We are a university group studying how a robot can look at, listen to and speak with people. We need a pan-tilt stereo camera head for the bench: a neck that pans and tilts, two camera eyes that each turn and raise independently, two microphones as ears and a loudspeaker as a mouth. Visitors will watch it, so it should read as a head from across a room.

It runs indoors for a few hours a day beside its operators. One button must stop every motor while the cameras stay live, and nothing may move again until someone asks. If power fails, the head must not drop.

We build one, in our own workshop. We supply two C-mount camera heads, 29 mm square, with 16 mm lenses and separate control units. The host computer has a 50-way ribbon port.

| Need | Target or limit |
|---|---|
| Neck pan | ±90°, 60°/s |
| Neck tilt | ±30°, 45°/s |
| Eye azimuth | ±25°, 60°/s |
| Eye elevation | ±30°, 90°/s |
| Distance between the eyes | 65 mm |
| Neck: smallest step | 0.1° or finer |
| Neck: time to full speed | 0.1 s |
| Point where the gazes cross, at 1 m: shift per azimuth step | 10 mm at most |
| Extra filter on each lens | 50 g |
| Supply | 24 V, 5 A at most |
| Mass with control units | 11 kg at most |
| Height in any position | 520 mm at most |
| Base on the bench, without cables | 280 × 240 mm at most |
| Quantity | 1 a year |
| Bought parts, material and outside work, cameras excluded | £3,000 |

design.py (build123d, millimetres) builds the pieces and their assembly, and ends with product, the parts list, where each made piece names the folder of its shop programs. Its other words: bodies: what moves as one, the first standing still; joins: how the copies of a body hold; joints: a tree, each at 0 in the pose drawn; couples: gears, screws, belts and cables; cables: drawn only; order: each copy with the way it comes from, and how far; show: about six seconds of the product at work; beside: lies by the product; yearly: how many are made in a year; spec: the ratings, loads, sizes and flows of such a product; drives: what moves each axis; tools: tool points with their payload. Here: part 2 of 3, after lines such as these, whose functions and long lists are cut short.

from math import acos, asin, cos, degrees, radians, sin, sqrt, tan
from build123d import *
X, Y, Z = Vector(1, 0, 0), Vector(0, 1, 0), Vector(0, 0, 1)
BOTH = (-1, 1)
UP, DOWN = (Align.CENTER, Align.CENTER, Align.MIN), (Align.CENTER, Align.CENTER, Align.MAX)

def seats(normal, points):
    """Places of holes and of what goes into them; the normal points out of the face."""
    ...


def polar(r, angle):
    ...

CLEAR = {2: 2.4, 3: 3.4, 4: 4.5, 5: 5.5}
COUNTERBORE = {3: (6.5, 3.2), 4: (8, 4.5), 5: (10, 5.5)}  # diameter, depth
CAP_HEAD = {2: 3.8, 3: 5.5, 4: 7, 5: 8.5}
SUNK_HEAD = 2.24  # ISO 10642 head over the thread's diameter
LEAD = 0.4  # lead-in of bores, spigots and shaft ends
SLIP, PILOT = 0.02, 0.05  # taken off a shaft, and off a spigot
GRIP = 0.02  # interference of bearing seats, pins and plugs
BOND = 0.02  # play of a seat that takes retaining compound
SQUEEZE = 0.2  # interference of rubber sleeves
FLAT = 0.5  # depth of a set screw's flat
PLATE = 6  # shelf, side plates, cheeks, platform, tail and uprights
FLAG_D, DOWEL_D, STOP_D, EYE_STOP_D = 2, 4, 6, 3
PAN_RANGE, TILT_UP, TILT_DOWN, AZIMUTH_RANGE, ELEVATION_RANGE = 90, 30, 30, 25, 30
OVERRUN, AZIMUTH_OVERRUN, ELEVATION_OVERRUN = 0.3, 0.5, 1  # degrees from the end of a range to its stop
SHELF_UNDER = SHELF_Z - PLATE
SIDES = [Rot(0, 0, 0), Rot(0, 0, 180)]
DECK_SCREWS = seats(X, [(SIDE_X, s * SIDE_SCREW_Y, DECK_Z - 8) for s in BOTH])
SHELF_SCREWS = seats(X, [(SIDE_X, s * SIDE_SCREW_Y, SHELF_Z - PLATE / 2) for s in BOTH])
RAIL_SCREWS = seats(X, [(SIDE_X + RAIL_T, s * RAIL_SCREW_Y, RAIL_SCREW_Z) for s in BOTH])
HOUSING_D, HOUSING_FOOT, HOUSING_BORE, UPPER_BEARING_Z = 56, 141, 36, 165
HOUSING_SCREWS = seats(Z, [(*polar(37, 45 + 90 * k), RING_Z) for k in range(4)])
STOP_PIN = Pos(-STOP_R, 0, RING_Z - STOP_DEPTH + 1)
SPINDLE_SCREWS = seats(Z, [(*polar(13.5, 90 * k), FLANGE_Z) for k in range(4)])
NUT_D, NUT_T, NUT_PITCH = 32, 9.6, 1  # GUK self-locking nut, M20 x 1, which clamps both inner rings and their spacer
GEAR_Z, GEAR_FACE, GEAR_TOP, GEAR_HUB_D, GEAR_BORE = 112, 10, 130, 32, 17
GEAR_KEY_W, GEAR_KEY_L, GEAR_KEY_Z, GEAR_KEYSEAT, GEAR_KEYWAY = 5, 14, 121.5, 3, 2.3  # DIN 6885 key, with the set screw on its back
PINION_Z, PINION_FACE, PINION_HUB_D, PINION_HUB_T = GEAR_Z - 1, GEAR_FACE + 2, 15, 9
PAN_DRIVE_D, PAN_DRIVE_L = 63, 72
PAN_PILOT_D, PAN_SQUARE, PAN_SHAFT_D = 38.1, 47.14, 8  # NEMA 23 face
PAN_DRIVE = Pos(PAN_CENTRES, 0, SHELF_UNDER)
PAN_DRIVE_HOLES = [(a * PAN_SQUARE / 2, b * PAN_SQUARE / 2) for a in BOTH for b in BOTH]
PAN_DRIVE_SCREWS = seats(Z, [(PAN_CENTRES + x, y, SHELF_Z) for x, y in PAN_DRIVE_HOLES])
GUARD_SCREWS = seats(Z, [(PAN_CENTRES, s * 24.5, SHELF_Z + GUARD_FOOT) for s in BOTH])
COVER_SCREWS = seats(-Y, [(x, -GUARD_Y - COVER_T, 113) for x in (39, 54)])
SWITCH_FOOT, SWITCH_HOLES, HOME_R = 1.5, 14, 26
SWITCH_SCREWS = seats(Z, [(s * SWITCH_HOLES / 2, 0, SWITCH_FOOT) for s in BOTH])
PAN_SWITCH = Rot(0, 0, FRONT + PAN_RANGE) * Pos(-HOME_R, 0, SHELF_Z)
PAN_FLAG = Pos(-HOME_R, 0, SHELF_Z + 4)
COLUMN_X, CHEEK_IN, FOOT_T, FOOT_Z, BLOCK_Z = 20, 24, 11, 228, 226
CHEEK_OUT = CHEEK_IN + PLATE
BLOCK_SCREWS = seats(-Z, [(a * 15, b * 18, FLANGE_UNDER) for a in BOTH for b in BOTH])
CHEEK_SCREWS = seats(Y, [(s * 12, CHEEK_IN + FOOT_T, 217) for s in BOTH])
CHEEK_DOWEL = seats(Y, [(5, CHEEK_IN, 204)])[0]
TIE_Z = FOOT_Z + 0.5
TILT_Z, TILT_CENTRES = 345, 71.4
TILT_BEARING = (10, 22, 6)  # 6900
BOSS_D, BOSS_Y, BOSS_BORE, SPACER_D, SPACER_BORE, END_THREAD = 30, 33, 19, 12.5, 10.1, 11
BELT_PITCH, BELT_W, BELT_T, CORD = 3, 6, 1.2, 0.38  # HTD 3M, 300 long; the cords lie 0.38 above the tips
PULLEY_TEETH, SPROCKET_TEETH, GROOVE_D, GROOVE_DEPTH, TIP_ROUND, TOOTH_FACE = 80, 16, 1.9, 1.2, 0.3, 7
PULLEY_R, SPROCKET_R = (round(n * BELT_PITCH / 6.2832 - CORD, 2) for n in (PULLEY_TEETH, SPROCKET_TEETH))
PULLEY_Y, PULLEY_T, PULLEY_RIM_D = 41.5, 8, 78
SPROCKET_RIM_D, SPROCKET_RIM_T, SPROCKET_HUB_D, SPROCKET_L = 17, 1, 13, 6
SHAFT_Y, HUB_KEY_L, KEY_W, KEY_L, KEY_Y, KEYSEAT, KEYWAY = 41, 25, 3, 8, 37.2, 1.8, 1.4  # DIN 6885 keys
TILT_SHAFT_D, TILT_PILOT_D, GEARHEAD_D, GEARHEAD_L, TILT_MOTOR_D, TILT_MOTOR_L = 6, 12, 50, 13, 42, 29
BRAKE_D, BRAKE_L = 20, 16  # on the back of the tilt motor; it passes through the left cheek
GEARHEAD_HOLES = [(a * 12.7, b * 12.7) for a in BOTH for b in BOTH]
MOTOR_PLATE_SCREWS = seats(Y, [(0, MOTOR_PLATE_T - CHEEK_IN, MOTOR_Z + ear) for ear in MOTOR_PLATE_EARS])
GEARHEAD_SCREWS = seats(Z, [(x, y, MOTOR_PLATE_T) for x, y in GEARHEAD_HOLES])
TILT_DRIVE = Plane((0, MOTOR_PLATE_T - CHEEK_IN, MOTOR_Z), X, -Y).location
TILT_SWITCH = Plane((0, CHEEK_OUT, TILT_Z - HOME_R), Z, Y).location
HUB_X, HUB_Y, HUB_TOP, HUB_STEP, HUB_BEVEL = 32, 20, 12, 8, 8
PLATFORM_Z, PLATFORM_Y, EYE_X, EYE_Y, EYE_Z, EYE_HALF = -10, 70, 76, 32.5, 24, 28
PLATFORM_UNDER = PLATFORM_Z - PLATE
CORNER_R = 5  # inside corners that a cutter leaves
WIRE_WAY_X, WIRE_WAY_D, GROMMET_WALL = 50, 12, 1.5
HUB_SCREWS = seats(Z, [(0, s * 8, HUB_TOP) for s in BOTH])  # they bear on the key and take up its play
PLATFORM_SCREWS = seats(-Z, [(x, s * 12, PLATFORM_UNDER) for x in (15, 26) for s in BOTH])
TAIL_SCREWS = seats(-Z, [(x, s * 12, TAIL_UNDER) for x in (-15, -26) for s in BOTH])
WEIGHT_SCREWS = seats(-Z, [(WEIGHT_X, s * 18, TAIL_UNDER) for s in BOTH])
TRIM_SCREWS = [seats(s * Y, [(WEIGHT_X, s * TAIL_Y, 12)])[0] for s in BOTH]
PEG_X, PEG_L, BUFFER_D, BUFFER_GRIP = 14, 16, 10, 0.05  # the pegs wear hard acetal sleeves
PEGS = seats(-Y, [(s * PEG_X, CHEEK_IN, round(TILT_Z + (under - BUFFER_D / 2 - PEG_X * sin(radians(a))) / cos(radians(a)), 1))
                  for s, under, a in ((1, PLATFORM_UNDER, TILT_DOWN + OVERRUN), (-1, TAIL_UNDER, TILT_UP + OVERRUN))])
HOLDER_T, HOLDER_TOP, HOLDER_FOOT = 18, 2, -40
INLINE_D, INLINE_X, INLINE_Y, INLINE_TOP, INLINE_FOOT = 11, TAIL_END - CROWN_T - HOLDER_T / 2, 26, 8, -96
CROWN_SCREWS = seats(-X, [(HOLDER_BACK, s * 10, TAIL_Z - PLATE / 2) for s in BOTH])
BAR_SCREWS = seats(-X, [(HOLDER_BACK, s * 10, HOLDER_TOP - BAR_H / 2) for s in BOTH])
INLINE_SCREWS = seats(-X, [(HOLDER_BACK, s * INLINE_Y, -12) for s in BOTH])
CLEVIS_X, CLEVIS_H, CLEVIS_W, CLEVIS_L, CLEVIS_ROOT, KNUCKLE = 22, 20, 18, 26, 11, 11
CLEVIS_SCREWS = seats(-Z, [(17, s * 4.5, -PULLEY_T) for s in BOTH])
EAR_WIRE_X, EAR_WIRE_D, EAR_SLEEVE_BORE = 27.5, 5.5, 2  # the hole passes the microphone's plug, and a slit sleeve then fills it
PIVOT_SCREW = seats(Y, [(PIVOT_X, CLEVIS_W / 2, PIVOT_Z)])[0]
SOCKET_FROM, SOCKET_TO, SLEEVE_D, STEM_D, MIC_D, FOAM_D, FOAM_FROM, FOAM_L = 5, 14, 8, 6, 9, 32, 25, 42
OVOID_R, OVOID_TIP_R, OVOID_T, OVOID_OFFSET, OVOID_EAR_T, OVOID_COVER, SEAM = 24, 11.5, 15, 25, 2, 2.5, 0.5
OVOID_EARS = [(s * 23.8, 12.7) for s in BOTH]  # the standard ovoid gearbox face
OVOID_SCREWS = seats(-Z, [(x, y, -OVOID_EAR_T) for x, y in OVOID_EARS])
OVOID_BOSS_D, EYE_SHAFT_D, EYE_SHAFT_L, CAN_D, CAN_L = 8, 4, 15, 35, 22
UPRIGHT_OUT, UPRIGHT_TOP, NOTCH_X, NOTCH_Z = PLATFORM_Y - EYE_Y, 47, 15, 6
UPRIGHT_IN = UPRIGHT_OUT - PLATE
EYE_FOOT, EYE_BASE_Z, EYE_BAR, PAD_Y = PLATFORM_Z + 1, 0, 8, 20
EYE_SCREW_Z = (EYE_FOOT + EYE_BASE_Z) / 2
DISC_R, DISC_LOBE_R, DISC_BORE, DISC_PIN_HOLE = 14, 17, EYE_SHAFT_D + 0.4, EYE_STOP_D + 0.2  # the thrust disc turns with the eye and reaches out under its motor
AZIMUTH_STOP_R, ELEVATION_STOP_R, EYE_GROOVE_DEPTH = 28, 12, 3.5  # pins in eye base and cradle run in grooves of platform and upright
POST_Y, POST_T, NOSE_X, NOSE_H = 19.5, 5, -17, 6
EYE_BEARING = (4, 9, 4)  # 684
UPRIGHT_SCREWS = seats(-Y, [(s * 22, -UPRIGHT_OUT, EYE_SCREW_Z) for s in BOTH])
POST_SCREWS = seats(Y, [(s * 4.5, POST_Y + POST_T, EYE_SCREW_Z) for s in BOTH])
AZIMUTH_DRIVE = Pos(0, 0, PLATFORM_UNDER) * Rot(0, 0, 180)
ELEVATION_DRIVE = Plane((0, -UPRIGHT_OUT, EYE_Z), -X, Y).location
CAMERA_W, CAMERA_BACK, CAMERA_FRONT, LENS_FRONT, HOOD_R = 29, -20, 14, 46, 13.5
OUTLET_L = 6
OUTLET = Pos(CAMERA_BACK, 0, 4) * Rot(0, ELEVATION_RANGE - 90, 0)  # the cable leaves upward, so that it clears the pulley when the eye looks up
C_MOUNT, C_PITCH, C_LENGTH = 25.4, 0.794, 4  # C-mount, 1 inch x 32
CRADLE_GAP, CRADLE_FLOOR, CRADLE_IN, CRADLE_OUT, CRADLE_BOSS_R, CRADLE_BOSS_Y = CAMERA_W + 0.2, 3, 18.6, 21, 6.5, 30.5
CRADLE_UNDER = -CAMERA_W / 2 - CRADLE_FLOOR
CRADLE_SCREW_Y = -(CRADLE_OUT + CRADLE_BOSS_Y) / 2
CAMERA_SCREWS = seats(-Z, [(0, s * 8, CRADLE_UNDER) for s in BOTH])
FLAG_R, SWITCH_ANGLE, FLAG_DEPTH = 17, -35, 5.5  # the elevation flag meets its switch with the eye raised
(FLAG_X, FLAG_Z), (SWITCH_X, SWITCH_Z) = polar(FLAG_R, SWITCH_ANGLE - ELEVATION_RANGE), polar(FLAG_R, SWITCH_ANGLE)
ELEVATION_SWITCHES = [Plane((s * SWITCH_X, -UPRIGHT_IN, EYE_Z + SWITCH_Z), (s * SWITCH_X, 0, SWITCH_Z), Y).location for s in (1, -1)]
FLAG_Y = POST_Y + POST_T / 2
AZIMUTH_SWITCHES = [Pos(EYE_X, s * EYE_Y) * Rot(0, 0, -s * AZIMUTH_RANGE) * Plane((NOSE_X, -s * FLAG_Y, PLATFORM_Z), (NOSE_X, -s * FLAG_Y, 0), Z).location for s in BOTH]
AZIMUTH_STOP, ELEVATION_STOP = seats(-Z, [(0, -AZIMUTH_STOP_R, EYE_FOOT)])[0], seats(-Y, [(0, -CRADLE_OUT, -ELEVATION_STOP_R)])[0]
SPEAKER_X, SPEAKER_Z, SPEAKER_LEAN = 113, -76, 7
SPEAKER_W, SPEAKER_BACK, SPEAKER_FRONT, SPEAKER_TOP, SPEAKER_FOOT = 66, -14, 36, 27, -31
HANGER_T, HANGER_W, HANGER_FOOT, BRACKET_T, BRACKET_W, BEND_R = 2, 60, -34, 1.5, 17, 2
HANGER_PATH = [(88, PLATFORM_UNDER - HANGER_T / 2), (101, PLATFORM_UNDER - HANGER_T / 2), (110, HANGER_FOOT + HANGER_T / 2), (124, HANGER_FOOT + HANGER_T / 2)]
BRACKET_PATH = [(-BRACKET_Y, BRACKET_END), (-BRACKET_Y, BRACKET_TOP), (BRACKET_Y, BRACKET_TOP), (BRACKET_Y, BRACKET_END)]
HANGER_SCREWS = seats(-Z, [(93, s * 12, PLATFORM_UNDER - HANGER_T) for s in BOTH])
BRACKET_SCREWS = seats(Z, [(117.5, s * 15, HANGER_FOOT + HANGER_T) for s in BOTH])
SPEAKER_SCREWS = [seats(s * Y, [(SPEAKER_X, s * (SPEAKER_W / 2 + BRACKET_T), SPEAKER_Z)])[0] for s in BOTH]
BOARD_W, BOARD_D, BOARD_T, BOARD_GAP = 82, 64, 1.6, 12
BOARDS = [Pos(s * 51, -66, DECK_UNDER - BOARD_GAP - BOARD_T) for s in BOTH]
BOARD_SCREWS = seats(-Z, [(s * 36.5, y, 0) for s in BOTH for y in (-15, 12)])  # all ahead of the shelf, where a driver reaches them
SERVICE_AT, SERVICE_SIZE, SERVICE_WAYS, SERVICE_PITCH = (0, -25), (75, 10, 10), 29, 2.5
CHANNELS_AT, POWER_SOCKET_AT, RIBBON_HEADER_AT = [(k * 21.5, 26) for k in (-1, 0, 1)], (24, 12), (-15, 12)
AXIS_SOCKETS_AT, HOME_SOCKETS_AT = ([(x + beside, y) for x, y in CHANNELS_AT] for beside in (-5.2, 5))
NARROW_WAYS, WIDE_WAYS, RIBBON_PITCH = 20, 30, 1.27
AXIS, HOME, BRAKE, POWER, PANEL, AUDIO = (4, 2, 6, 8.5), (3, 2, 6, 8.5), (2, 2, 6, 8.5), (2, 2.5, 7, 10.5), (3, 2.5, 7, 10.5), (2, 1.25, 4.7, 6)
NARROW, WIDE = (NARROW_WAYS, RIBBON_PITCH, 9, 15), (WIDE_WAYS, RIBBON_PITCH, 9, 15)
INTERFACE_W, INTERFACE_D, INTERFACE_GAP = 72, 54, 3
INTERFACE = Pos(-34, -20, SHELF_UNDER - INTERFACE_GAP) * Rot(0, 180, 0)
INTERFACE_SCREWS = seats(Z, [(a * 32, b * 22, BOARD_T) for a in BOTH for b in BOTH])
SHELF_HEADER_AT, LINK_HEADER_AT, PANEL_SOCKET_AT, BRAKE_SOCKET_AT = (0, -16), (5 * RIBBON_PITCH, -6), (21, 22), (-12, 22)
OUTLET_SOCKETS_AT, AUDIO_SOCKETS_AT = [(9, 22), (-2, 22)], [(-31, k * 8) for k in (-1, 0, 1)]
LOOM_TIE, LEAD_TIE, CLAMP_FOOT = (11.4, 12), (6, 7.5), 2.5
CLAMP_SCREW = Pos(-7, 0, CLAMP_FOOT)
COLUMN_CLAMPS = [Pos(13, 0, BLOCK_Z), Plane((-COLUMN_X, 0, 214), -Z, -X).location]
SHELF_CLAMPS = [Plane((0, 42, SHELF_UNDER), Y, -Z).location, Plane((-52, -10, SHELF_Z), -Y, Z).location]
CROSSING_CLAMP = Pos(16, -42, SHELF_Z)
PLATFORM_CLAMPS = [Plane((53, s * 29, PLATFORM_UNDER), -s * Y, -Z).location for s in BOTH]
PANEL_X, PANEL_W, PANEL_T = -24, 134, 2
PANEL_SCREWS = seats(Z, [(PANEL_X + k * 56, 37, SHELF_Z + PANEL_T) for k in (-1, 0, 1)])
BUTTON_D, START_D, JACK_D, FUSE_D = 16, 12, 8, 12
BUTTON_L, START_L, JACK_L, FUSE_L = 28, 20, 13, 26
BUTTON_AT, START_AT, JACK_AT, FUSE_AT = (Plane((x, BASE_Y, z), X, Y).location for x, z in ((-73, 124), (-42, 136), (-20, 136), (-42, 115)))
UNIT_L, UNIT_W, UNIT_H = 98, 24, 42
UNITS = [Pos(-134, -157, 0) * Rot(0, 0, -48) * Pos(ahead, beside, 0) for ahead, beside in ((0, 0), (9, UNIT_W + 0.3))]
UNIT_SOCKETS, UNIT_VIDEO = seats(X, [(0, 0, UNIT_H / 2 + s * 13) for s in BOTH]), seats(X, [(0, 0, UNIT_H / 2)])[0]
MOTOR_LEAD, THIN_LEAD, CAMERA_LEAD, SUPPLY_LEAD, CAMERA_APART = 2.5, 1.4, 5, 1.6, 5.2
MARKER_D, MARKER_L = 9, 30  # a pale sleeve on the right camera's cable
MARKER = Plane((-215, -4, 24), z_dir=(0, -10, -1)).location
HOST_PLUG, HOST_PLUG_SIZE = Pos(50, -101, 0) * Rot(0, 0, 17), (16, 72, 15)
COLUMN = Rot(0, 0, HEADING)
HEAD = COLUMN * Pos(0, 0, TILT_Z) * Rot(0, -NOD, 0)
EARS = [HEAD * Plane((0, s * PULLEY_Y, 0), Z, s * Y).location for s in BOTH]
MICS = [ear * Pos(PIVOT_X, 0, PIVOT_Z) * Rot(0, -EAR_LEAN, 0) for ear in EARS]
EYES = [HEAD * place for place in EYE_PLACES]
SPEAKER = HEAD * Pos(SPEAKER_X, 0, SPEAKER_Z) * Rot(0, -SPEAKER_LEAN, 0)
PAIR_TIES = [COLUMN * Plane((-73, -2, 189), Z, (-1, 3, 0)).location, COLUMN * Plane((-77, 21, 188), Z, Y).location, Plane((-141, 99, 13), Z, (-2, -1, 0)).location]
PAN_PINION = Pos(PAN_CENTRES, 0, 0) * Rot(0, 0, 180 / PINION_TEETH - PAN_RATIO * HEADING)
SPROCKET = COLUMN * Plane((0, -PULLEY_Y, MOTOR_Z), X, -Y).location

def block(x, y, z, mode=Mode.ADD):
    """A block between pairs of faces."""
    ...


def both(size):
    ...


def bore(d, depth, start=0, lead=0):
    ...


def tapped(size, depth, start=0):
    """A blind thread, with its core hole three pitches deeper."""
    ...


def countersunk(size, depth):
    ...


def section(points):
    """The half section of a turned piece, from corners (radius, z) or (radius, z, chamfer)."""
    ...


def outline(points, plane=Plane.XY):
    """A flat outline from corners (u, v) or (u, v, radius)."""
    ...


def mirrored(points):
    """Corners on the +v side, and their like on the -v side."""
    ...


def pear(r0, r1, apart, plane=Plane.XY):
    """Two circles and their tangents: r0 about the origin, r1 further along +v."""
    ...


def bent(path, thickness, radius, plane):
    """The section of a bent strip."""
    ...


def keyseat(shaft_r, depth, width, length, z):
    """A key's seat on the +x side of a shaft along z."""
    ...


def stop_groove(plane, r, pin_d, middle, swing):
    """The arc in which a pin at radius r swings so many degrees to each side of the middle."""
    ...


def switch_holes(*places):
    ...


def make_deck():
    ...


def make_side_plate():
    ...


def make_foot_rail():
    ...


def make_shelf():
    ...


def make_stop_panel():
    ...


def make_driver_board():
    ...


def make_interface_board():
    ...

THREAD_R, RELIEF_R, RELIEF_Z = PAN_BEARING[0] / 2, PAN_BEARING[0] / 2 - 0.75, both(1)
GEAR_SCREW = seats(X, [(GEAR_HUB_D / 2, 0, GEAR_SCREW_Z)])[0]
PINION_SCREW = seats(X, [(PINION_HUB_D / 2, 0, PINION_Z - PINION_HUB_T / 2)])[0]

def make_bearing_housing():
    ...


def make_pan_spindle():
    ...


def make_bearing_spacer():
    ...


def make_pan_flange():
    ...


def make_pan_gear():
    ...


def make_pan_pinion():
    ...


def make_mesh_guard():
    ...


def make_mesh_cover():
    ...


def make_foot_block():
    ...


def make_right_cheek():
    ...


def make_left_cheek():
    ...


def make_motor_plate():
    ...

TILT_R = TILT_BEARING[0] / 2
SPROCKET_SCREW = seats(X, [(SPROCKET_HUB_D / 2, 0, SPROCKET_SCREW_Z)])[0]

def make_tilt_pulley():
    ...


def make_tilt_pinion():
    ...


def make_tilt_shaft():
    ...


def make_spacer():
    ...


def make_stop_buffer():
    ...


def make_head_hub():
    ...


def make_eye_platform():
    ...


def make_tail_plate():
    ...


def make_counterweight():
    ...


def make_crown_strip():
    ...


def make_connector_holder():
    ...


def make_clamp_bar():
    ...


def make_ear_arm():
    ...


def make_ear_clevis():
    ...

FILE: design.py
def make_microphone_holder():
    with BuildPart() as holder:
        with BuildSketch(Plane.XZ):
            Circle(KNUCKLE / 2)
            Rectangle(SOCKET_TO, KNUCKLE, align=(Align.MIN, Align.CENTER))
            Circle(CLEAR[3] / 2, mode=Mode.SUBTRACT)
        extrude(amount=(KNUCKLE - SLIP) / 2, both=True)
        with Locations(*seats(X, [(SOCKET_TO, 0, 0)])):
            bore(SLEEVE_D, SOCKET_TO - SOCKET_FROM, lead=LEAD)
    return holder.part


def make_speaker_hanger():
    with BuildPart() as hanger:
        extrude(bent(HANGER_PATH, HANGER_T, BEND_R, Plane.XZ), HANGER_W / 2, both=True)
        with Locations(*HANGER_SCREWS, *BRACKET_SCREWS):
            bore(CLEAR[3], HANGER_T)
    return hanger.part


def make_speaker_bracket():
    with BuildPart() as bracket:
        extrude(bent(BRACKET_PATH, BRACKET_T, BEND_R, Plane.YZ.offset(SPEAKER_X)), BRACKET_W / 2, both=True)
        fillet(bracket.edges().filter_by(Axis.Y).group_by(Axis.Z)[0], CORNER_R)
        with Locations(*SPEAKER_SCREWS):
            bore(CLEAR[4], BRACKET_T)
        with Locations(*BRACKET_SCREWS):
            bore(CLEAR[3], BRACKET_T, HANGER_T)
    return bracket.part


# The eyes: both are built from the same five pieces

AZIMUTH_SCREW = seats(X, [(EYE_BAR, 0, EYE_SCREW_Z)])[0]
ELEVATION_SCREW = seats(Z, [(0, CRADLE_SCREW_Y, CRADLE_BOSS_R)])[0]


def make_thrust_disc():
    with BuildPart() as disc:
        extrude(pear(DISC_R, DISC_LOBE_R, DISC_LOBE_R, Plane((0, 0, PLATFORM_Z), -X, Z)), EYE_FOOT - PLATFORM_Z, dir=Z)
        for y, d in ((0, DISC_BORE), (-AZIMUTH_STOP_R, DISC_PIN_HOLE)):
            with Locations((0, y, EYE_FOOT)):
                bore(d, EYE_FOOT - PLATFORM_Z)
    return disc.part


def make_eye_base():
    tongue = NOTCH_X - 0.1
    side = [(POST_Y, EYE_BAR), (-PAD_Y, EYE_BAR, CORNER_R), (-PAD_Y, EYE_HALF), (-UPRIGHT_IN, EYE_HALF), (-UPRIGHT_IN, tongue), (-UPRIGHT_OUT, tongue)]
    with BuildPart() as base:
        extrude(outline(mirrored(side), Plane((0, 0, EYE_FOOT), Y, Z)), EYE_BASE_Z - EYE_FOOT, dir=Z)
        with Locations(*seats(-Z, [(0, 0, EYE_FOOT)])):
            bore(EYE_SHAFT_D, EYE_BASE_Z - EYE_FOOT, lead=LEAD)
        with Locations(AZIMUTH_STOP):
            bore(EYE_STOP_D - GRIP, 7, lead=LEAD)
        with Locations(AZIMUTH_SCREW):
            bore(3, EYE_BAR)
        with Locations(*UPRIGHT_SCREWS):
            tapped(3, 8, PLATE)
        with Locations(*POST_SCREWS):
            tapped(3, 7, POST_T)
    return base.part


def make_eye_upright():
    side = [(UPRIGHT_TOP, EYE_HALF, 3), (EYE_FOOT, EYE_HALF), (EYE_FOOT, NOTCH_X), (NOTCH_Z, NOTCH_X, 3.5)]
    with BuildPart() as upright:
        extrude(outline(mirrored(side), Plane((0, -UPRIGHT_OUT, 0), Z, Y)), PLATE, dir=Y)
        with Locations(ELEVATION_DRIVE * Rot(180, 0, 0)):
            bore(OVOID_BOSS_D, PLATE, lead=LEAD)
        with Locations(*[ELEVATION_DRIVE * screw for screw in OVOID_SCREWS]):
            bore(3, PLATE, OVOID_EAR_T)
        with Locations(*UPRIGHT_SCREWS):
            countersunk(3, PLATE)
        switch_holes(*ELEVATION_SWITCHES)
        groove = stop_groove(Plane((0, -UPRIGHT_IN, EYE_Z), X, -Y), ELEVATION_STOP_R, EYE_STOP_D, -90, ELEVATION_RANGE + ELEVATION_OVERRUN)
        extrude(groove, EYE_GROOVE_DEPTH, dir=-Y, mode=Mode.SUBTRACT)
    return upright.part


def make_eye_post():
    tip, top = NOSE_X - 3, EYE_Z + EYE_BAR
    corners = [(EYE_BAR, EYE_FOOT), (EYE_BAR, top, 6), (-EYE_BAR, top, 6), (-EYE_BAR, NOSE_H, CORNER_R), (tip, NOSE_H), (tip, 0), (-EYE_BAR, 0, 3.5), (-EYE_BAR, EYE_FOOT)]
    with BuildPart() as post:
        extrude(outline(corners, Plane.XZ), POST_T / 2, both=True)
        with Locations(*[seats(s * Y, [(0, s * POST_T / 2, EYE_Z)])[0] for s in BOTH]):
            bore(EYE_BEARING[1] + BOND, POST_T / 2, lead=LEAD)
        with Locations(*[Pos(0, -FLAG_Y, 0) * screw for screw in POST_SCREWS]):
            bore(CLEAR[3], POST_T)
        with Locations((NOSE_X, 0, NOSE_H)):
            bore(FLAG_D + BOND, NOSE_H, lead=LEAD)
    return post.part


def make_camera_cradle():
    side = [(10, 6, 4), (CRADLE_UNDER, 11, 1)]
    with BuildPart() as cradle:
        extrude(outline(mirrored(side), Plane((0, -CRADLE_OUT, 0), Z, Y)), CRADLE_OUT + CRADLE_IN, dir=Y)
        block(both(CAMERA_W), both(CRADLE_GAP / 2), both(CAMERA_W / 2), Mode.SUBTRACT)
        with Locations(*seats(-Y, [(0, -CRADLE_BOSS_Y, 0)])):
            Cylinder(CRADLE_BOSS_R, CRADLE_BOSS_Y - CRADLE_OUT, align=DOWN)
            bore(EYE_SHAFT_D, CRADLE_BOSS_Y, lead=LEAD)
        with Locations(*seats(Y, [(0, CRADLE_IN, 0)])):
            bore(EYE_BEARING[0], CRADLE_IN, lead=LEAD)
        with Locations(*seats(-Y, [(s * FLAG_X, -CRADLE_OUT, FLAG_Z) for s in BOTH])):
            bore(FLAG_D + BOND, FLAG_DEPTH)
        with Locations(ELEVATION_STOP):
            bore(EYE_STOP_D - GRIP, CRADLE_OUT, lead=LEAD)
        with Locations(ELEVATION_SCREW):
            bore(3, CRADLE_BOSS_R)
        with Locations(*CAMERA_SCREWS):
            countersunk(3, CRADLE_FLOOR)
    return cradle.part


# Standard parts


def hexagon_socket(size, top, depth):
    with Locations((0, 0, top - depth)):
        add(Solid.extrude(Face(Wire.make_polygon([polar(size / sqrt(3), 60 * k) for k in range(6)])), (0, 0, depth)), mode=Mode.SUBTRACT)


def make_cap_screw(d, length):
    with BuildPart() as screw:
        revolve(section([(0, d), (CAP_HEAD[d] / 2, d, d / 10), (CAP_HEAD[d] / 2, 0), (d / 2, 0), (d / 2, -length, d / 10), (0, -length)]))
        hexagon_socket(0.8 * d, d, 0.55 * d)
    return screw.part


def make_sunk_screw(d, length):
    with BuildPart() as screw:
        revolve(section([(0, 0), (SUNK_HEAD * d / 2, 0), (d / 2, (1 - SUNK_HEAD) * d / 2), (d / 2, -length, d / 10), (0, -length)]))
        hexagon_socket(0.62 * d, 0, 0.44 * d)
    return screw.part


def make_button_screw(d, length):
    with BuildPart() as screw:
        revolve(section([(0, 0.55 * d), (0.4 * d, 0.55 * d), (0.75 * d, 0.35 * d), (0.95 * d, 0.08 * d), (0.95 * d, 0), (d / 2, 0), (d / 2, -length, d / 10), (0, -length)]))
        hexagon_socket(0.62 * d, 0.55 * d, 0.33 * d)
    return screw.part


def make_set_screw(d, length):
    with BuildPart() as screw:
        revolve(section([(0, 0), (d / 2, 0), (d / 2, -length, 0.12 * d), (0, -length)]))
        hexagon_socket(d / 2, 0, 0.39 * length)
    return screw.part


def make_dowel(d, length):
    with BuildPart() as dowel:
        revolve(section([(0, length), (d / 2, length, d / 10), (d / 2, 0, d / 10), (0, 0)]))
    return dowel.part


def make_ring(inside, outside, width):
    """A washer, a spacer, a sleeve or one ring of a bearing."""
    with BuildPart() as ring:
        Cylinder(outside / 2, width, align=UP)
        Cylinder(inside / 2, width, align=UP, mode=Mode.SUBTRACT)
    return ring.part


def make_nut(d, across, height, collar=0):
    with BuildPart() as nut:
        with BuildSketch():
            RegularPolygon(across / 2, 6, major_radius=False)
            Circle(d / 2, mode=Mode.SUBTRACT)
        extrude(amount=height)
        if collar:  # holds the nylon insert
            revolve(section([(d / 2, height), (across / 2 - 0.15, height), (across / 2 - 0.15, height + collar, 0.4), (d / 2, height + collar)]))
    return nut.part


def make_locknut():
    with BuildPart() as nut:
        revolve(section([(THREAD_R, 0), (13, 0), (NUT_D / 2, -1.7), (NUT_D / 2, -NUT_T), (THREAD_R, -NUT_T)]))
        with PolarLocations(NUT_D / 2, 4):
            Box(4, 4, NUT_T, align=DOWN, mode=Mode.SUBTRACT)
    return nut.part


def make_key(shaft_r, depth, width, length):
    with BuildPart() as key:
        extrude(keyseat(shaft_r, depth, width, length, 0), width, dir=X)
    return key.part


def make_output_shaft(d, length, flat_from):
    """The moving part of a gearmotor, with its flat on +x."""
    with BuildPart() as shaft:
        revolve(section([(0, length), ((d - SLIP) / 2, length, LEAD), ((d - SLIP) / 2, -3), (d, -3), (d, -6), (0, -6)]))
        block((d / 2 - FLAT, d), both(d), (flat_from, length), Mode.SUBTRACT)
    return shaft.part


def output_bearing(d, boss):
    """The room in a gearbox for its output shaft."""
    bore(d + 0.04, boss + 3, -boss)
    bore(2 * d + 0.1, 3.1, 2.95)


def make_pan_drive():
    r, flange, gearhead = PAN_DRIVE_D / 2, 5, 24
    with BuildPart() as drive:
        revolve(section([(0, 1.6), ((PAN_PILOT_D - PILOT) / 2, 1.6, LEAD), ((PAN_PILOT_D - PILOT) / 2, 0), (r - 3, 0), (r - 3, -flange - 8), (r, -flange - 8, 1),
                         (r, -gearhead + 0.4), (r - 0.4, -gearhead), (r, -gearhead - 0.4), (r, -PAN_DRIVE_L, 1.5), (0, -PAN_DRIVE_L)]))
        with BuildSketch():
            RectangleRounded(57.2, 57.2, 5)
            with Locations(*PAN_DRIVE_HOLES):
                Circle(2, mode=Mode.SUBTRACT)
        extrude(amount=-flange)
        output_bearing(PAN_SHAFT_D, 1.6)
    return drive.part


def make_tilt_drive():
    r, back = TILT_MOTOR_D / 2, -GEARHEAD_L - TILT_MOTOR_L
    with BuildPart() as drive:
        revolve(section([(0, 2.5), ((TILT_PILOT_D - PILOT) / 2, 2.5, LEAD), ((TILT_PILOT_D - PILOT) / 2, 0), (GEARHEAD_D / 2, 0, 0.5), (GEARHEAD_D / 2, -GEARHEAD_L, 1), (r, -GEARHEAD_L),
                         (r, -GEARHEAD_L - 7), (r - 0.5, -GEARHEAD_L - 7), (r - 0.5, back + 7), (r, back + 7), (r, back, 1),
                         (BRAKE_D / 2, back), (BRAKE_D / 2, back - BRAKE_L, 0.5), (0, back - BRAKE_L)]))
        with Locations(*GEARHEAD_HOLES):
            bore(3, 7)
        output_bearing(TILT_SHAFT_D, 2.5)
    return drive.part


def make_eye_drive():
    r, back = CAN_D / 2, -OVOID_T - CAN_L
    with BuildPart() as drive:
        extrude(pear(OVOID_TIP_R, OVOID_R, OVOID_OFFSET), OVOID_T, dir=-Z)
        chamfer(drive.edges().group_by(Axis.Z)[0], 1)
        seam = Plane.XY.offset(OVOID_COVER - OVOID_T)
        extrude(pear(OVOID_TIP_R, OVOID_R, OVOID_OFFSET, seam), SEAM, dir=Z, mode=Mode.SUBTRACT)
        extrude(pear(OVOID_TIP_R - SEAM, OVOID_R - SEAM, OVOID_OFFSET, seam), SEAM, dir=Z)
        with Locations(*OVOID_EARS):
            bore(6.4, OVOID_T)
            Cylinder(4, OVOID_EAR_T, align=DOWN)
            bore(3.2, OVOID_EAR_T)
        with Locations((0, OVOID_OFFSET, -OVOID_T)):
            Cylinder(r, CAN_L / 2 - 0.2, align=DOWN)
            Cylinder(r - 0.4, CAN_L, align=DOWN)
        with Locations((0, OVOID_OFFSET, back)):
            Cylinder(r, CAN_L / 2 - 0.2, align=UP)
            Cylinder(5, 1.2, align=DOWN)
            Cylinder(1, 2, align=DOWN)
        with Locations((0, 0, -OVOID_T)):
            Cylinder(3.5, 1, align=DOWN)
        Cylinder((OVOID_BOSS_D - PILOT) / 2, 3, align=UP)
        output_bearing(EYE_SHAFT_D, 3)
    return drive.part


def make_belt():
    lean = degrees(asin((PULLEY_R - SPROCKET_R) / TILT_CENTRES))
    with BuildPart() as belt:
        extrude(pear(PULLEY_R + BELT_T, SPROCKET_R + BELT_T, TILT_CENTRES), BELT_W, dir=Z)
        extrude(pear(PULLEY_R, SPROCKET_R, TILT_CENTRES), BELT_W, dir=Z, mode=Mode.SUBTRACT)
        with Locations(*[Rot(0, 0, 90 - s * (90 - lean)) * Pos(PULLEY_R + 0.2, s * (12 + k * BELT_PITCH)) for s in BOTH for k in range(16)]):
            Cylinder(0.85, BELT_W, align=UP)
    return belt.part


def make_home_switch():
    with BuildPart() as switch:
        with BuildSketch():
            SlotOverall(SWITCH_HOLES + 4.4, 5)
        extrude(amount=SWITCH_FOOT)
        Box(9.5, 5, 8, align=UP)
        block(both(1.5), both(3), (2.5, 8), Mode.SUBTRACT)
        with Locations(*SWITCH_SCREWS):
            bore(2.2, SWITCH_FOOT)
    return switch.part


def make_camera_head():
    with BuildPart() as camera:
        block((CAMERA_BACK, CAMERA_FRONT), both(CAMERA_W / 2), both(CAMERA_W / 2))
        fillet(camera.edges().filter_by(Axis.X), 2.5)
        with Locations(OUTLET * Pos(0, 0, OUTLET_L)):
            Cone(5.5, 3.5, 2 * OUTLET_L, align=DOWN)
        with Locations(*seats(X, [(CAMERA_FRONT, 0, 0)])):
            bore(C_MOUNT, C_LENGTH + 2)
        with Locations(*CAMERA_SCREWS):
            bore(3, 5, CRADLE_FLOOR)
    return camera.part


def make_lens():
    """Along z from the flange: focus ring, iris ring and hood."""
    length = LENS_FRONT - CAMERA_FRONT
    with BuildPart() as lens:
        revolve(section([(0, -C_LENGTH), (C_MOUNT / 2, -C_LENGTH), (C_MOUNT / 2, 0), (14, 0), (14, 2), (16, 2, 0.5), (16, 10, 0.5), (14.3, 10), (14.3, 12),
                         (15.3, 12, 0.4), (15.3, 18, 0.4), (13.2, 18), (13.2, 21), (14.5, 21, 0.4), (14.5, 25, 0.4), (13, 25), (13, length - 5), (HOOD_R, length - 5),
                         (HOOD_R, length, 0.4), (HOOD_R - 1.2, length), (10, length - 4), (10, length - 7), (0, length - 7)]))
        for r, z, width in ((16, 3, 6), (14.5, 21.6, 2.8)):
            with Locations((0, 0, z)):
                with PolarLocations(r, 30):
                    Box(0.8, 1.2, width, align=UP, mode=Mode.SUBTRACT)
    return lens.part


def make_lens_glass():
    with BuildPart() as glass:
        with BuildSketch(Plane.XZ):
            with BuildLine():
                Polyline((0, 4.5), (0, 0), (10, 0), (10, 2))
                RadiusArc((10, 2), (0, 4.5), -21.25)
            make_face()
        revolve()
    return glass.part


def make_microphone():
    """Along z from the holder's pivot."""
    with BuildPart() as microphone:
        revolve(section([(0, SOCKET_FROM), (STEM_D / 2, SOCKET_FROM, LEAD), (STEM_D / 2, SOCKET_TO + 1), (MIC_D / 2, SOCKET_TO + 2.5), (MIC_D / 2, 54, 1), (0, 54)]))
    return microphone.part


def make_windscreen():
    with BuildPart() as foam:
        with Locations((0, 0, FOAM_FROM)):
            Cylinder(FOAM_D / 2, FOAM_L, align=UP)
        fillet(foam.edges().sort_by(Axis.Z)[-1], 12)
        fillet(foam.edges().sort_by(Axis.Z)[0], 9)
        with Locations((0, 0, 54)):
            bore(MIC_D - 2 * SQUEEZE, FOAM_L)
    return foam.part


def grille_side(y, more=0):
    """The side view of the loudspeaker's grille."""
    back, top, foot = 20 - 2 * more, SPEAKER_TOP - 4 + more, SPEAKER_FOOT + 4 - more
    return outline([(back, foot + 6), (SPEAKER_FRONT - 3, foot), (SPEAKER_FRONT, foot), (SPEAKER_FRONT, top), (SPEAKER_FRONT - 3, top), (back, top - 6)], Plane.XZ.offset(-y))


def make_speaker_case():
    half = SPEAKER_W / 2
    with BuildPart() as case:
        block((SPEAKER_BACK, SPEAKER_FRONT), both(half), (SPEAKER_FOOT, SPEAKER_TOP))
        fillet(case.edges().filter_by(Axis.Z).group_by(Axis.X)[-1], 9)
        loft([grille_side(-half, 2.5), grille_side(3 - half), grille_side(half - 3), grille_side(half, 2.5)], ruled=True, mode=Mode.SUBTRACT)
        with Locations(*[seats(s * Y, [(0, s * half, 0)])[0] for s in BOTH]):
            bore(4, 8)
    return case.part


def make_speaker_grille():
    with BuildPart() as grille:
        extrude(grille_side(0), SPEAKER_W / 2 - 3, both=True)
        extrude(outline(mirrored([(0, SPEAKER_W / 2 - 3), (SPEAKER_FRONT, SPEAKER_W / 2 - 3, 8)])), SPEAKER_W, both=True, mode=Mode.INTERSECT)
        with Locations(Plane.YZ.offset(SPEAKER_FRONT) * Pos(0, (SPEAKER_TOP + SPEAKER_FOOT) / 2)):
            with GridLocations(0, 3.2, 1, 14):
                Box(SPEAKER_W - 12, 1.2, 3, align=DOWN, mode=Mode.SUBTRACT)
    return grille.part


def make_inline_connector():
    r, joint = (INLINE_D - PILOT) / 2, -62
    with BuildPart() as connector:
        revolve(section([(0, INLINE_TOP), (3.5, INLINE_TOP), (r, HOLDER_TOP), (r, joint + 8), (r - 0.6, joint + 8), (r - 0.6, joint + 7), (r, joint + 7), (r, joint), (r - 0.8, joint),
                         (r - 0.8, joint - 8), (r, joint - 8), (r, INLINE_FOOT + 12), (r - 0.4, INLINE_FOOT + 12), (r - 0.4, INLINE_FOOT, 0.5), (0, INLINE_FOOT)]))
    return connector.part


def make_lead_connector():
    with BuildPart() as connector:
        extrude(outline([(0, 0), (-5, 0), (-11, 30, 2), (-11, 33), (0, 33)], Plane.XZ), 3, both=True)
    return connector.part


def make_grommet():
    inside, groove, lip = (WIRE_WAY_D / 2 + k * GROMMET_WALL for k in (-1, 0, 1))
    low, high = PLATFORM_UNDER - GROMMET_WALL, PLATFORM_Z + GROMMET_WALL
    with BuildPart() as grommet:
        revolve(section([(inside, high, 0.5), (lip, high, 0.8), (lip, PLATFORM_Z), (groove, PLATFORM_Z), (groove, PLATFORM_UNDER), (lip, PLATFORM_UNDER), (lip, low, 0.8), (inside, low, 0.5)]))
    return grommet.part


def make_clamp(inside, height):
    """A screwed saddle with its tie; the leads run along x."""
    with BuildPart() as clamp:
        with BuildSketch(Plane.YZ):
            with Locations((0, height)):
                Circle(inside / 2 + 1.2)
                Rectangle(5, height, align=(Align.CENTER, Align.MAX))
                Circle(inside / 2, mode=Mode.SUBTRACT)
        extrude(amount=1.5, both=True)
        block((CLAMP_SCREW.position.X - 4, 3), both(4), (0, CLAMP_FOOT))
        with Locations(CLAMP_SCREW):
            bore(CLEAR[3], CLAMP_FOOT)
    return clamp.part


def make_cable_tie():
    with BuildPart() as tie:
        with BuildSketch():
            RectangleRounded(2 * COLUMN_X + 2, 2 * CHEEK_OUT + 2, 1)
            Rectangle(2 * COLUMN_X, 2 * CHEEK_OUT, mode=Mode.SUBTRACT)
        extrude(amount=2.5)
        block((COLUMN_X, COLUMN_X + 4), (-16, -11), (-1, 4))
    return tie.part


def make_service_connector():
    with BuildPart() as connector:
        Box(*SERVICE_SIZE, align=UP)
        with Locations(*seats(-Y, [((k - (SERVICE_WAYS - 1) / 2) * SERVICE_PITCH, -SERVICE_SIZE[1] / 2, 3 + k % 2 * 4) for k in range(SERVICE_WAYS)])):
            bore(1.4, 6, lead=0.8)
    return connector.part


def plug_size(ways, pitch):
    return (pitch * ways + 5, 6) if pitch == RIBBON_PITCH else (pitch * ways + 0.4, 1.6 * pitch)


def make_socket(ways, pitch, height, _):
    """A shrouded header with a keying slot, open toward +z."""
    length, width = plug_size(ways, pitch)
    with BuildPart() as socket:
        Box(length + 2, width + 2, height, align=UP)
        block(both(length / 2), both(width / 2), (2, height), Mode.SUBTRACT)
        block(both(width / 3), (0, width), (2, height), Mode.SUBTRACT)
    return socket.part


def make_plug(ways, pitch, socket_height, height):
    length, width = plug_size(ways, pitch)
    with BuildPart() as plug:
        block(both((length + GRIP) / 2), both((width + GRIP) / 2), (2, height))
        block(both(width / 3 - 0.1), (0, width / 2 + 0.8), (2, socket_height - 1))
    return plug.part


def make_host_plug():
    depth, length, height = HOST_PLUG_SIZE
    with BuildPart() as plug:
        block((0, depth), both(length / 2), (0, height))
        chamfer(plug.edges().filter_by(Axis.Y), 0.6)
        for z in (4, 10):
            block((0, depth), both(length / 2), (z, z + 1), Mode.SUBTRACT)
        block((1, depth - 1), both(length / 2 - 1), (1, height - 1))
        block((depth, depth + 5), both(length / 2 - 4), (5.5, 9.5))
        block((depth + 1, depth + 5), both(length / 2 - 5), (6.5, 8.5), Mode.SUBTRACT)
    return plug.part


def make_panel_part(d, head_d, head_h, body_l):
    """A button, jack or fuse holder: its collar on z = 0 and its thread below."""
    with BuildPart() as part:
        revolve(section([(0, head_h), (head_d / 2, head_h, head_h / 5), (head_d / 2, 0.6 * head_h), (d / 2 + 0.9, 0.6 * head_h), (d / 2 + 0.9, 0), (d / 2, 0),
                         (d / 2, -0.75 * d - 2), (0.4 * d, -0.75 * d - 2), (0.4 * d, -body_l), (0, -body_l)]))
    return part.part


def make_control_unit():
    """Its socket face is x = 0."""
    with BuildPart() as unit:
        block((-UNIT_L, 0), both(UNIT_W / 2), (0, UNIT_H))
        fillet(unit.edges().filter_by(Axis.X), 1.5)
        block((-26.4, -25.6), both(UNIT_W / 2), (0, UNIT_H), Mode.SUBTRACT)
        block((-UNIT_L, 0), both(UNIT_W / 2 - 0.6), (0.6, UNIT_H - 0.6))
        with Locations(*seats(-X, [(-UNIT_L, 0, UNIT_H / 2)])):
            Cone(6.5, 4, 14, align=UP)
        with Locations(*[seats(s * Y, [(-46, s * UNIT_W / 2, 10)])[0] for s in BOTH]):
            bore(6, 0.5, lead=0.5)
    return unit.part


def make_unit_socket(d, length, lugs=False):
    with BuildPart() as socket:
        revolve(section([(0, 0), (d / 2 + 1, 0), (d / 2 + 1, 2), (d / 2, 2), (d / 2, length, 0.4), (d / 2 - 1.3, length), (d / 2 - 1.3, 3), (0, 3)]))
        if lugs:  # BNC, 75 ohm: a nut, and two bayonet lugs
            with BuildSketch():
                RegularPolygon(d / 2 + 1.2, 6, major_radius=False, rotation=30)
            extrude(amount=3)
            with Locations(*[seats(s * Y, [(0, s * (d / 2 - 0.5), length - 4)])[0] for s in BOTH]):
                Cylinder(1, 1.5, align=UP)
    return socket.part


def make_pair_tie():
    """A tie round both camera cables, which run along z and lie side by side along x."""
    with BuildPart() as tie:
        with BuildSketch():
            SlotCenterToCenter(CAMERA_APART, CAMERA_LEAD + 2)
            SlotCenterToCenter(CAMERA_APART, CAMERA_LEAD, mode=Mode.SUBTRACT)
        extrude(amount=1.25, both=True)
        block(both(2), (CAMERA_LEAD / 2 + 0.5, CAMERA_LEAD / 2 + 4), both(2))
    return tie.part


# Places of the small parts
ALONG_X = Rot(0, 90, 0)
UNDER_BOARD = Rot(180, 0, 0)
AXIS_SOCKETS, HOME_SOCKETS = ([board * Pos(*at) * UNDER_BOARD for board in BOARDS for at in row] for row in (AXIS_SOCKETS_AT, HOME_SOCKETS_AT))
PANEL_SOCKET, BRAKE_SOCKET, LINK_HEADER = (INTERFACE * Pos(*at, BOARD_T) for at in (PANEL_SOCKET_AT, BRAKE_SOCKET_AT, LINK_HEADER_AT))
AUDIO_SOCKETS, OUTLET_SOCKETS = ([INTERFACE * Pos(*at, BOARD_T) for at in row] for row in (AUDIO_SOCKETS_AT, OUTLET_SOCKETS_AT))
POWER_SOCKETS = [board * Pos(*POWER_SOCKET_AT) * UNDER_BOARD for board in BOARDS] + OUTLET_SOCKETS
RIBBON_HEADERS = [board * Pos(*RIBBON_HEADER_AT) * UNDER_BOARD for board in BOARDS] + [LINK_HEADER]
SHELF_HEADER = INTERFACE * Pos(*SHELF_HEADER_AT, BOARD_T) * Pos(0, -3, 4) * Rot(90, 0, 0)  # it lies on its side, mouth to the front
LOOM_CLAMPS = [COLUMN * clamp for clamp in COLUMN_CLAMPS] + SHELF_CLAMPS
LEAD_CLAMPS = [HEAD * clamp for clamp in PLATFORM_CLAMPS] + [CROSSING_CLAMP]
INLINES = [HEAD * Pos(INLINE_X, s * INLINE_Y, 0) for s in BOTH]
LEAD_CONNECTOR = COLUMN * Pos(-COLUMN_X, -CHEEK_IN - PLATE / 2, TIE_Z + 3)
SWITCHES = [PAN_SWITCH, COLUMN * TILT_SWITCH, *[HEAD * s for s in AZIMUTH_SWITCHES], *[eye * s for eye, s in zip(EYES, ELEVATION_SWITCHES)]]
AZIMUTH_DRIVES, ELEVATION_DRIVES = ([eye * place for eye in EYES] for place in (AZIMUTH_DRIVE, ELEVATION_DRIVE))


def sunk(size):
    return Pos(0, 0, -COUNTERBORE[size][1])


def on_flat(seat_r, shaft_d, length):
    """From a set screw's seat to its top, when it bears on the shaft's flat."""
    return Pos(0, 0, shaft_d / 2 - FLAT + length - seat_r)


def on_key(seat_r, key_back, length):
    """The same, when it bears on the back of a key."""
    return Pos(0, 0, key_back + length - seat_r)


if __name__ == "__main__":
    side_plate, foot_rail, driver_board, spacer = make_side_plate(), make_foot_rail(), make_driver_board(), make_spacer()
    ear_clevis, microphone_holder = make_ear_clevis(), make_microphone_holder()
    eye_base, eye_upright, eye_post, camera_cradle = make_eye_base(), make_eye_upright(), make_eye_post(), make_camera_cradle()
    eye_drive, eye_shaft = make_eye_drive(), make_output_shaft(EYE_SHAFT_D, EYE_SHAFT_L, 6)
    camera_head, lens, lens_glass, home_switch = make_camera_head(), make_lens(), make_lens_glass(), make_home_switch()
    microphone, windscreen, sleeve = make_microphone(), make_windscreen(), make_ring(STEM_D - SQUEEZE, SLEEVE_D + SQUEEZE, SOCKET_TO - SOCKET_FROM)
    inline_connector, service_connector, control_unit = make_inline_connector(), make_service_connector(), make_control_unit()
    axis_socket, home_socket, power_socket, audio_socket, ribbon_header = (make_socket(*kind) for kind in (AXIS, HOME, POWER, AUDIO, NARROW))
    axis_plug, home_plug, power_plug, audio_plug, ribbon_plug = (make_plug(*kind) for kind in (AXIS, HOME, POWER, AUDIO, NARROW))
    unit_socket, video_socket = make_unit_socket(11, 8), make_unit_socket(9.6, 16, lugs=True)
    loom_clamp, lead_clamp, pair_tie = make_clamp(*LOOM_TIE), make_clamp(*LEAD_TIE), make_pair_tie()
    pan_inner, pan_outer = make_ring(20, 27, 12), make_ring(27.2, 42, 12)
    tilt_inner, tilt_outer = make_ring(10, 13.8, 6), make_ring(14, 22, 6)
    eye_inner, eye_outer = make_ring(4, 5.6, 4), make_ring(5.7, 9, 4)
    cap = {size: make_cap_screw(*size) for size in ((2, 5), (2, 8), (3, 4), (3, 6), (3, 8), (3, 10), (3, 18), (3, 20), (4, 10), (5, 12), (5, 16), (5, 20))}
    flush = {size: make_sunk_screw(*size) for size in ((3, 6), (3, 8), (3, 12), (4, 12), (4, 16), (5, 16))}
    button = {size: make_button_screw(*size) for size in ((3, 6), (3, 8), (3, 10), (4, 8), (4, 10))}
    grub = {size: make_set_screw(*size) for size in ((3, 4), (3, 5), (3, 6), (4, 4), (4, 5), (5, 5))}

    dowel = {size: make_dowel(*size) for size in ((2, 12), (2, 20), (3, 10), (3, 20), (4, 10), (6, 12), (6, PEG_L))}
    washer, large_washer, board_spacer = make_ring(4.3, 9, 0.8), make_ring(4.3, 14, 1), make_ring(3.2, 6, BOARD_GAP)
    key, nut, lead_sleeve = make_key(TILT_R, KEYSEAT, KEY_W, KEY_L), make_nut(3, 5.5, 2.4, collar=1.6), make_ring(EAR_SLEEVE_BORE, EAR_WIRE_D + SQUEEZE / 2, PULLEY_T + CLEVIS_ROOT)
    thrust_disc, pivot_pin = make_thrust_disc(), make_dowel(EYE_BEARING[0] - BOND, 10)  # a pin of tolerance h8
    buffer, interface_spacer = make_stop_buffer(), make_ring(3.2, 6, INTERFACE_GAP)
    pan_bearings = [Pos(0, 0, UPPER_BEARING_Z), Pos(0, 0, HOUSING_FOOT)]
    tilt_bearings = [ear * Pos(0, 0, BOSS_Y - PULLEY_Y - TILT_BEARING[2]) for ear in EARS]
    eye_bearings = [eye * Plane((0, FLAG_Y - EYE_BEARING[2] / 2, EYE_Z), X, Y).location for eye in EYES]
    behind_panel = Pos(0, 0, -PANEL_T) * Rot(180, 0, 0)

    assembly = Compound(children=[
        Pos() * make_deck(),  # Deck-1
        *[side * side_plate for side in SIDES],  # Side plate
        *[side * foot_rail for side in SIDES],  # Foot rail
        Pos() * make_shelf(),  # Shelf-1
        *[side * seat * flush[4, 16] for side in SIDES for seat in DECK_SCREWS],  # Deck screw
        *[side * seat * flush[3, 12] for side in SIDES for seat in SHELF_SCREWS],  # Shelf screw
        *[side * seat * sunk(5) * cap[5, 20] for side in SIDES for seat in RAIL_SCREWS],  # Rail screw
        Pos() * make_bearing_housing(),  # Bearing housing-1
        *[seat * sunk(5) * cap[5, 16] for seat in HOUSING_SCREWS],  # Housing screw
        *[place * pan_outer for place in pan_bearings],  # Pan bearing outer ring
        *[place * pan_inner for place in pan_bearings],  # Pan bearing inner ring
        PAN_DRIVE * make_pan_drive(),  # Pan gearmotor-1
        PAN_PINION * Pos(0, 0, SHELF_UNDER) * make_output_shaft(PAN_SHAFT_D, 32, 10),  # Pan gearmotor shaft-1
        *[seat * cap[4, 10] for seat in PAN_DRIVE_SCREWS],  # Pan drive screw
        PAN_PINION * make_pan_pinion(),  # Pan pinion-1
        PAN_PINION * PINION_SCREW * on_flat(PINION_HUB_D / 2, PAN_SHAFT_D, 4) * grub[4, 4],  # Pan pinion screw-1
        Pos() * make_mesh_guard(),  # Mesh guard-1
        *[seat * cap[3, 10] for seat in GUARD_SCREWS],  # Guard screw
        Pos() * make_mesh_cover(),  # Mesh cover-1
        *[seat * button[3, 6] for seat in COVER_SCREWS],  # Cover screw
        *[place * home_switch for place in SWITCHES],  # Home switch
        *[place * seat * cap[2, 5] for place in SWITCHES for seat in SWITCH_SCREWS],  # Switch screw
        *[board * driver_board for board in BOARDS],  # Driver board
        *[board * seat * cap[3, 18] for board in BOARDS for seat in BOARD_SCREWS],  # Board screw
        *[board * seat * Pos(0, 0, -BOARD_T - BOARD_GAP) * board_spacer for board in BOARDS for seat in BOARD_SCREWS],  # Board spacer
        *[board * Pos(*SERVICE_AT, BOARD_T) * service_connector for board in BOARDS],  # Service connector
        *[place * axis_socket for place in AXIS_SOCKETS],  # Axis socket
        *[place * axis_plug for place in AXIS_SOCKETS],  # Axis plug
        *[place * home_socket for place in HOME_SOCKETS],  # Home socket
        *[place * home_plug for place in HOME_SOCKETS],  # Home plug
        *[place * power_socket for place in POWER_SOCKETS],  # Power socket
        *[place * power_plug for place in POWER_SOCKETS],  # Power plug
        *[place * ribbon_header for place in RIBBON_HEADERS],  # Ribbon header
        *[place * ribbon_plug for place in RIBBON_HEADERS],  # Ribbon plug
        INTERFACE * make_interface_board(),  # Interface board-1
        *[INTERFACE * seat * cap[3, 10] for seat in INTERFACE_SCREWS],  # Interface screw
        *[INTERFACE * seat * Pos(0, 0, -BOARD_T - INTERFACE_GAP) * interface_spacer for seat in INTERFACE_SCREWS],  # Interface spacer
        SHELF_HEADER * make_socket(*WIDE),  # Shelf header-1
        SHELF_HEADER * make_plug(*WIDE),  # Shelf plug-1
        PANEL_SOCKET * make_socket(*PANEL),  # Panel socket-1
        PANEL_SOCKET * make_plug(*PANEL),  # Panel plug-1
        BRAKE_SOCKET * make_socket(*BRAKE),  # Brake socket-1
        BRAKE_SOCKET * make_plug(*BRAKE),  # Brake plug-1
        *[place * audio_socket for place in AUDIO_SOCKETS],  # Audio socket
        *[place * audio_plug for place in AUDIO_SOCKETS],  # Audio plug
        *[place * loom_clamp for place in LOOM_CLAMPS],  # Loom clamp
        *[place * lead_clamp for place in LEAD_CLAMPS],  # Lead clamp
        *[place * CLAMP_SCREW * button[3, 8] for place in LOOM_CLAMPS + LEAD_CLAMPS],  # Clamp screw
        *[place * pair_tie for place in PAIR_TIES],  # Pair tie
        MARKER * make_ring(CAMERA_LEAD, MARKER_D, MARKER_L),  # Cable marker-1
        HOST_PLUG * make_host_plug(),  # Host plug-1
        Pos() * make_stop_panel(),  # Stop panel-1
        *[seat * cap[3, 8] for seat in PANEL_SCREWS],  # Panel screw
        BUTTON_AT * make_panel_part(BUTTON_D, 28, 18, BUTTON_L),  # Stop button-1
        BUTTON_AT * behind_panel * make_nut(BUTTON_D, 24, 8),  # Button nut-1
        START_AT * make_panel_part(START_D, 10, 5, START_L),  # Start button-1
        START_AT * behind_panel * make_nut(START_D, 18, 6),  # Start button nut-1
        JACK_AT * make_panel_part(JACK_D, 10, 2, JACK_L),  # Supply jack-1
        JACK_AT * behind_panel * make_nut(JACK_D, 13, 4),  # Jack nut-1
        FUSE_AT * make_panel_part(FUSE_D, 15, 8, FUSE_L),  # Fuse holder-1
        FUSE_AT * behind_panel * make_nut(FUSE_D, 18, 6),  # Fuse holder nut-1
        *[unit * control_unit for unit in UNITS],  # Camera control unit
        *[unit * seat * unit_socket for unit in UNITS for seat in UNIT_SOCKETS],  # Unit socket
        *[unit * UNIT_VIDEO * video_socket for unit in UNITS],  # Video socket
        COLUMN * make_pan_spindle(),  # Pan spindle-1
        COLUMN * make_bearing_spacer(),  # Bearing spacer-1
        COLUMN * make_pan_flange(),  # Pan flange-1
        *[COLUMN * seat * sunk(4) * cap[4, 10] for seat in SPINDLE_SCREWS],  # Spindle screw
        COLUMN * STOP_PIN * dowel[6, 12],  # Pan stop pin-1
        COLUMN * Pos(0, 0, HOUSING_FOOT) * make_locknut(),  # Locknut-1
        COLUMN * make_pan_gear(),  # Pan gear-1
        COLUMN * Pos(0, 0, GEAR_KEY_Z) * make_key(GEAR_BORE / 2, GEAR_KEYSEAT, GEAR_KEY_W, GEAR_KEY_L),  # Gear key-1
        COLUMN * GEAR_SCREW * on_key(GEAR_HUB_D / 2, GEAR_BORE / 2 - GEAR_KEYSEAT + GEAR_KEY_W, 5) * grub[5, 5],  # Pan gear screw-1
        COLUMN * PAN_FLAG * dowel[2, 20],  # Pan flag-1
        COLUMN * make_foot_block(),  # Foot block-1
        *[COLUMN * seat * sunk(5) * cap[5, 12] for seat in BLOCK_SCREWS],  # Block screw
        COLUMN * make_right_cheek(),  # Right cheek-1
        COLUMN * make_left_cheek(),  # Left cheek-1
        *[COLUMN * side * CHEEK_DOWEL * Pos(0, 0, -5) * dowel[4, 10] for side in SIDES],  # Cheek dowel
        *[COLUMN * side * seat * sunk(5) * cap[5, 16] for side in SIDES for seat in CHEEK_SCREWS],  # Cheek screw
        *[COLUMN * seat * Pos(0, 0, -PLATE) * dowel[6, PEG_L] for seat in PEGS],  # Tilt stop peg
        *[COLUMN * seat * buffer for seat in PEGS],  # Stop buffer
        COLUMN * TILT_DRIVE * make_motor_plate(),  # Motor plate-1
        COLUMN * TILT_DRIVE * make_tilt_drive(),  # Tilt gearmotor-1
        COLUMN * TILT_DRIVE * make_output_shaft(TILT_SHAFT_D, 26, 14),  # Tilt gearmotor shaft-1
        *[COLUMN * TILT_DRIVE * seat * flush[3, 8] for seat in GEARHEAD_SCREWS],  # Gearhead screw
        *[COLUMN * seat * washer for seat in MOTOR_PLATE_SCREWS],  # Motor plate washer
        *[COLUMN * seat * Pos(0, 0, 0.8) * button[4, 8] for seat in MOTOR_PLATE_SCREWS],  # Motor plate screw
        SPROCKET * make_tilt_pinion(),  # Tilt pinion-1
        SPROCKET * SPROCKET_SCREW * on_flat(SPROCKET_HUB_D / 2, TILT_SHAFT_D, 4) * grub[3, 4],  # Tilt pinion screw-1
        COLUMN * Plane((0, (TOOTH_FACE - BELT_W) / 2 - PULLEY_Y, TILT_Z), X, Y).location * make_belt(),  # Belt-1
        *[place * tilt_outer for place in tilt_bearings],  # Tilt bearing outer ring
        *[place * tilt_inner for place in tilt_bearings],  # Tilt bearing inner ring
        LEAD_CONNECTOR * make_lead_connector(),  # Lead connector-1
        COLUMN * Pos(0, 0, TIE_Z) * make_cable_tie(),  # Cable tie-1
        EARS[0] * Pos(0, 0, -PULLEY_Y) * make_tilt_shaft(),  # Tilt shaft-1
        *[ear * Pos(0, 0, HUB_Y - PULLEY_Y) * spacer for ear in EARS],  # Spacer
        *[ear * Pos(0, 0, KEY_Y - PULLEY_Y) * key for ear in EARS],  # Key
        EARS[0] * make_tilt_pulley(),  # Tilt pulley-1
        EARS[1] * make_ear_arm(),  # Ear arm-1
        EARS[1] * Pos(-HOME_R, 0, 0) * cap[2, 8],  # Tilt flag-1
        *[ear * large_washer for ear in EARS],  # End washer
        *[ear * Pos(0, 0, 1) * button[4, 10] for ear in EARS],  # End screw
        HEAD * make_head_hub(),  # Head hub-1
        EARS[0] * Pos(0, 0, -PULLEY_Y) * make_key(TILT_R, KEYSEAT, KEY_W, HUB_KEY_L),  # Hub key-1
        *[HEAD * seat * on_key(HUB_TOP, TILT_R - KEYSEAT + KEY_W, 5) * grub[4, 5] for seat in HUB_SCREWS],  # Hub screw
        HEAD * make_eye_platform(),  # Eye platform-1
        HEAD * Pos(WIRE_WAY_X, 0, 0) * make_grommet(),  # Grommet-1
        HEAD * make_tail_plate(),  # Tail plate-1
        *[HEAD * seat * flush[4, 12] for seat in PLATFORM_SCREWS + TAIL_SCREWS],  # Frame screw
        HEAD * make_counterweight(),  # Counterweight-1
        *[HEAD * seat * flush[5, 16] for seat in WEIGHT_SCREWS],  # Weight screw
        *[HEAD * seat * button[4, 8] for seat in TRIM_SCREWS],  # Trim screw
        HEAD * make_crown_strip(),  # Crown strip-1
        HEAD * make_connector_holder(),  # Connector holder-1
        HEAD * make_clamp_bar(),  # Clamp bar-1
        *[HEAD * seat * sunk(3) * cap[3, 20] for seat in CROWN_SCREWS + BAR_SCREWS],  # Crown screw
        *[place * inline_connector for place in INLINES],  # In-line connector
        *[HEAD * seat * Pos(0, 0, 4 - (HOLDER_T - INLINE_D + PILOT) / 2) * cap[3, 4] for seat in INLINE_SCREWS],  # Connector screw
        *[ear * ear_clevis for ear in EARS],  # Ear clevis
        *[ear * seat * flush[3, 12] for ear in EARS for seat in CLEVIS_SCREWS],  # Clevis screw
        *[ear * Pos(EAR_WIRE_X, 0, -PULLEY_T) * lead_sleeve for ear in EARS],  # Lead sleeve
        *[place * microphone_holder for place in MICS],  # Microphone holder
        *[ear * PIVOT_SCREW * cap[3, 18] for ear in EARS],  # Ear clamp screw
        *[place * ALONG_X * Pos(0, 0, SOCKET_FROM) * sleeve for place in MICS],  # Microphone sleeve
        *[place * ALONG_X * microphone for place in MICS],  # Microphone
        *[place * ALONG_X * windscreen for place in MICS],  # Windscreen
        HEAD * make_speaker_hanger(),  # Speaker hanger-1
        *[HEAD * seat * button[3, 6] for seat in HANGER_SCREWS],  # Hanger screw
        HEAD * make_speaker_bracket(),  # Speaker bracket-1
        *[HEAD * seat * button[3, 8] for seat in BRACKET_SCREWS],  # Bracket screw
        *[HEAD * seat * Pos(0, 0, -HANGER_T - BRACKET_T) * Rot(180, 0, 0) * nut for seat in BRACKET_SCREWS],  # Bracket nut
        SPEAKER * make_speaker_case(),  # Loudspeaker-1
        SPEAKER * make_speaker_grille(),  # Loudspeaker grille-1
        *[HEAD * seat * washer for seat in SPEAKER_SCREWS],  # Speaker washer
        *[HEAD * seat * Pos(0, 0, 0.8) * button[4, 8] for seat in SPEAKER_SCREWS],  # Speaker screw
        *[place * eye_drive for place in AZIMUTH_DRIVES],  # Azimuth gearmotor
        *[place * Rot(0, 0, 180) * eye_shaft for place in AZIMUTH_DRIVES],  # Azimuth gearmotor shaft
        *[place * eye_drive for place in ELEVATION_DRIVES],  # Elevation gearmotor
        *[place * Rot(0, 0, 90) * eye_shaft for place in ELEVATION_DRIVES],  # Elevation gearmotor shaft
        *[place * seat * cap[3, 6] for place in AZIMUTH_DRIVES + ELEVATION_DRIVES for seat in OVOID_SCREWS],  # Gearbox screw
        *[eye * thrust_disc for eye in EYES],  # Thrust disc
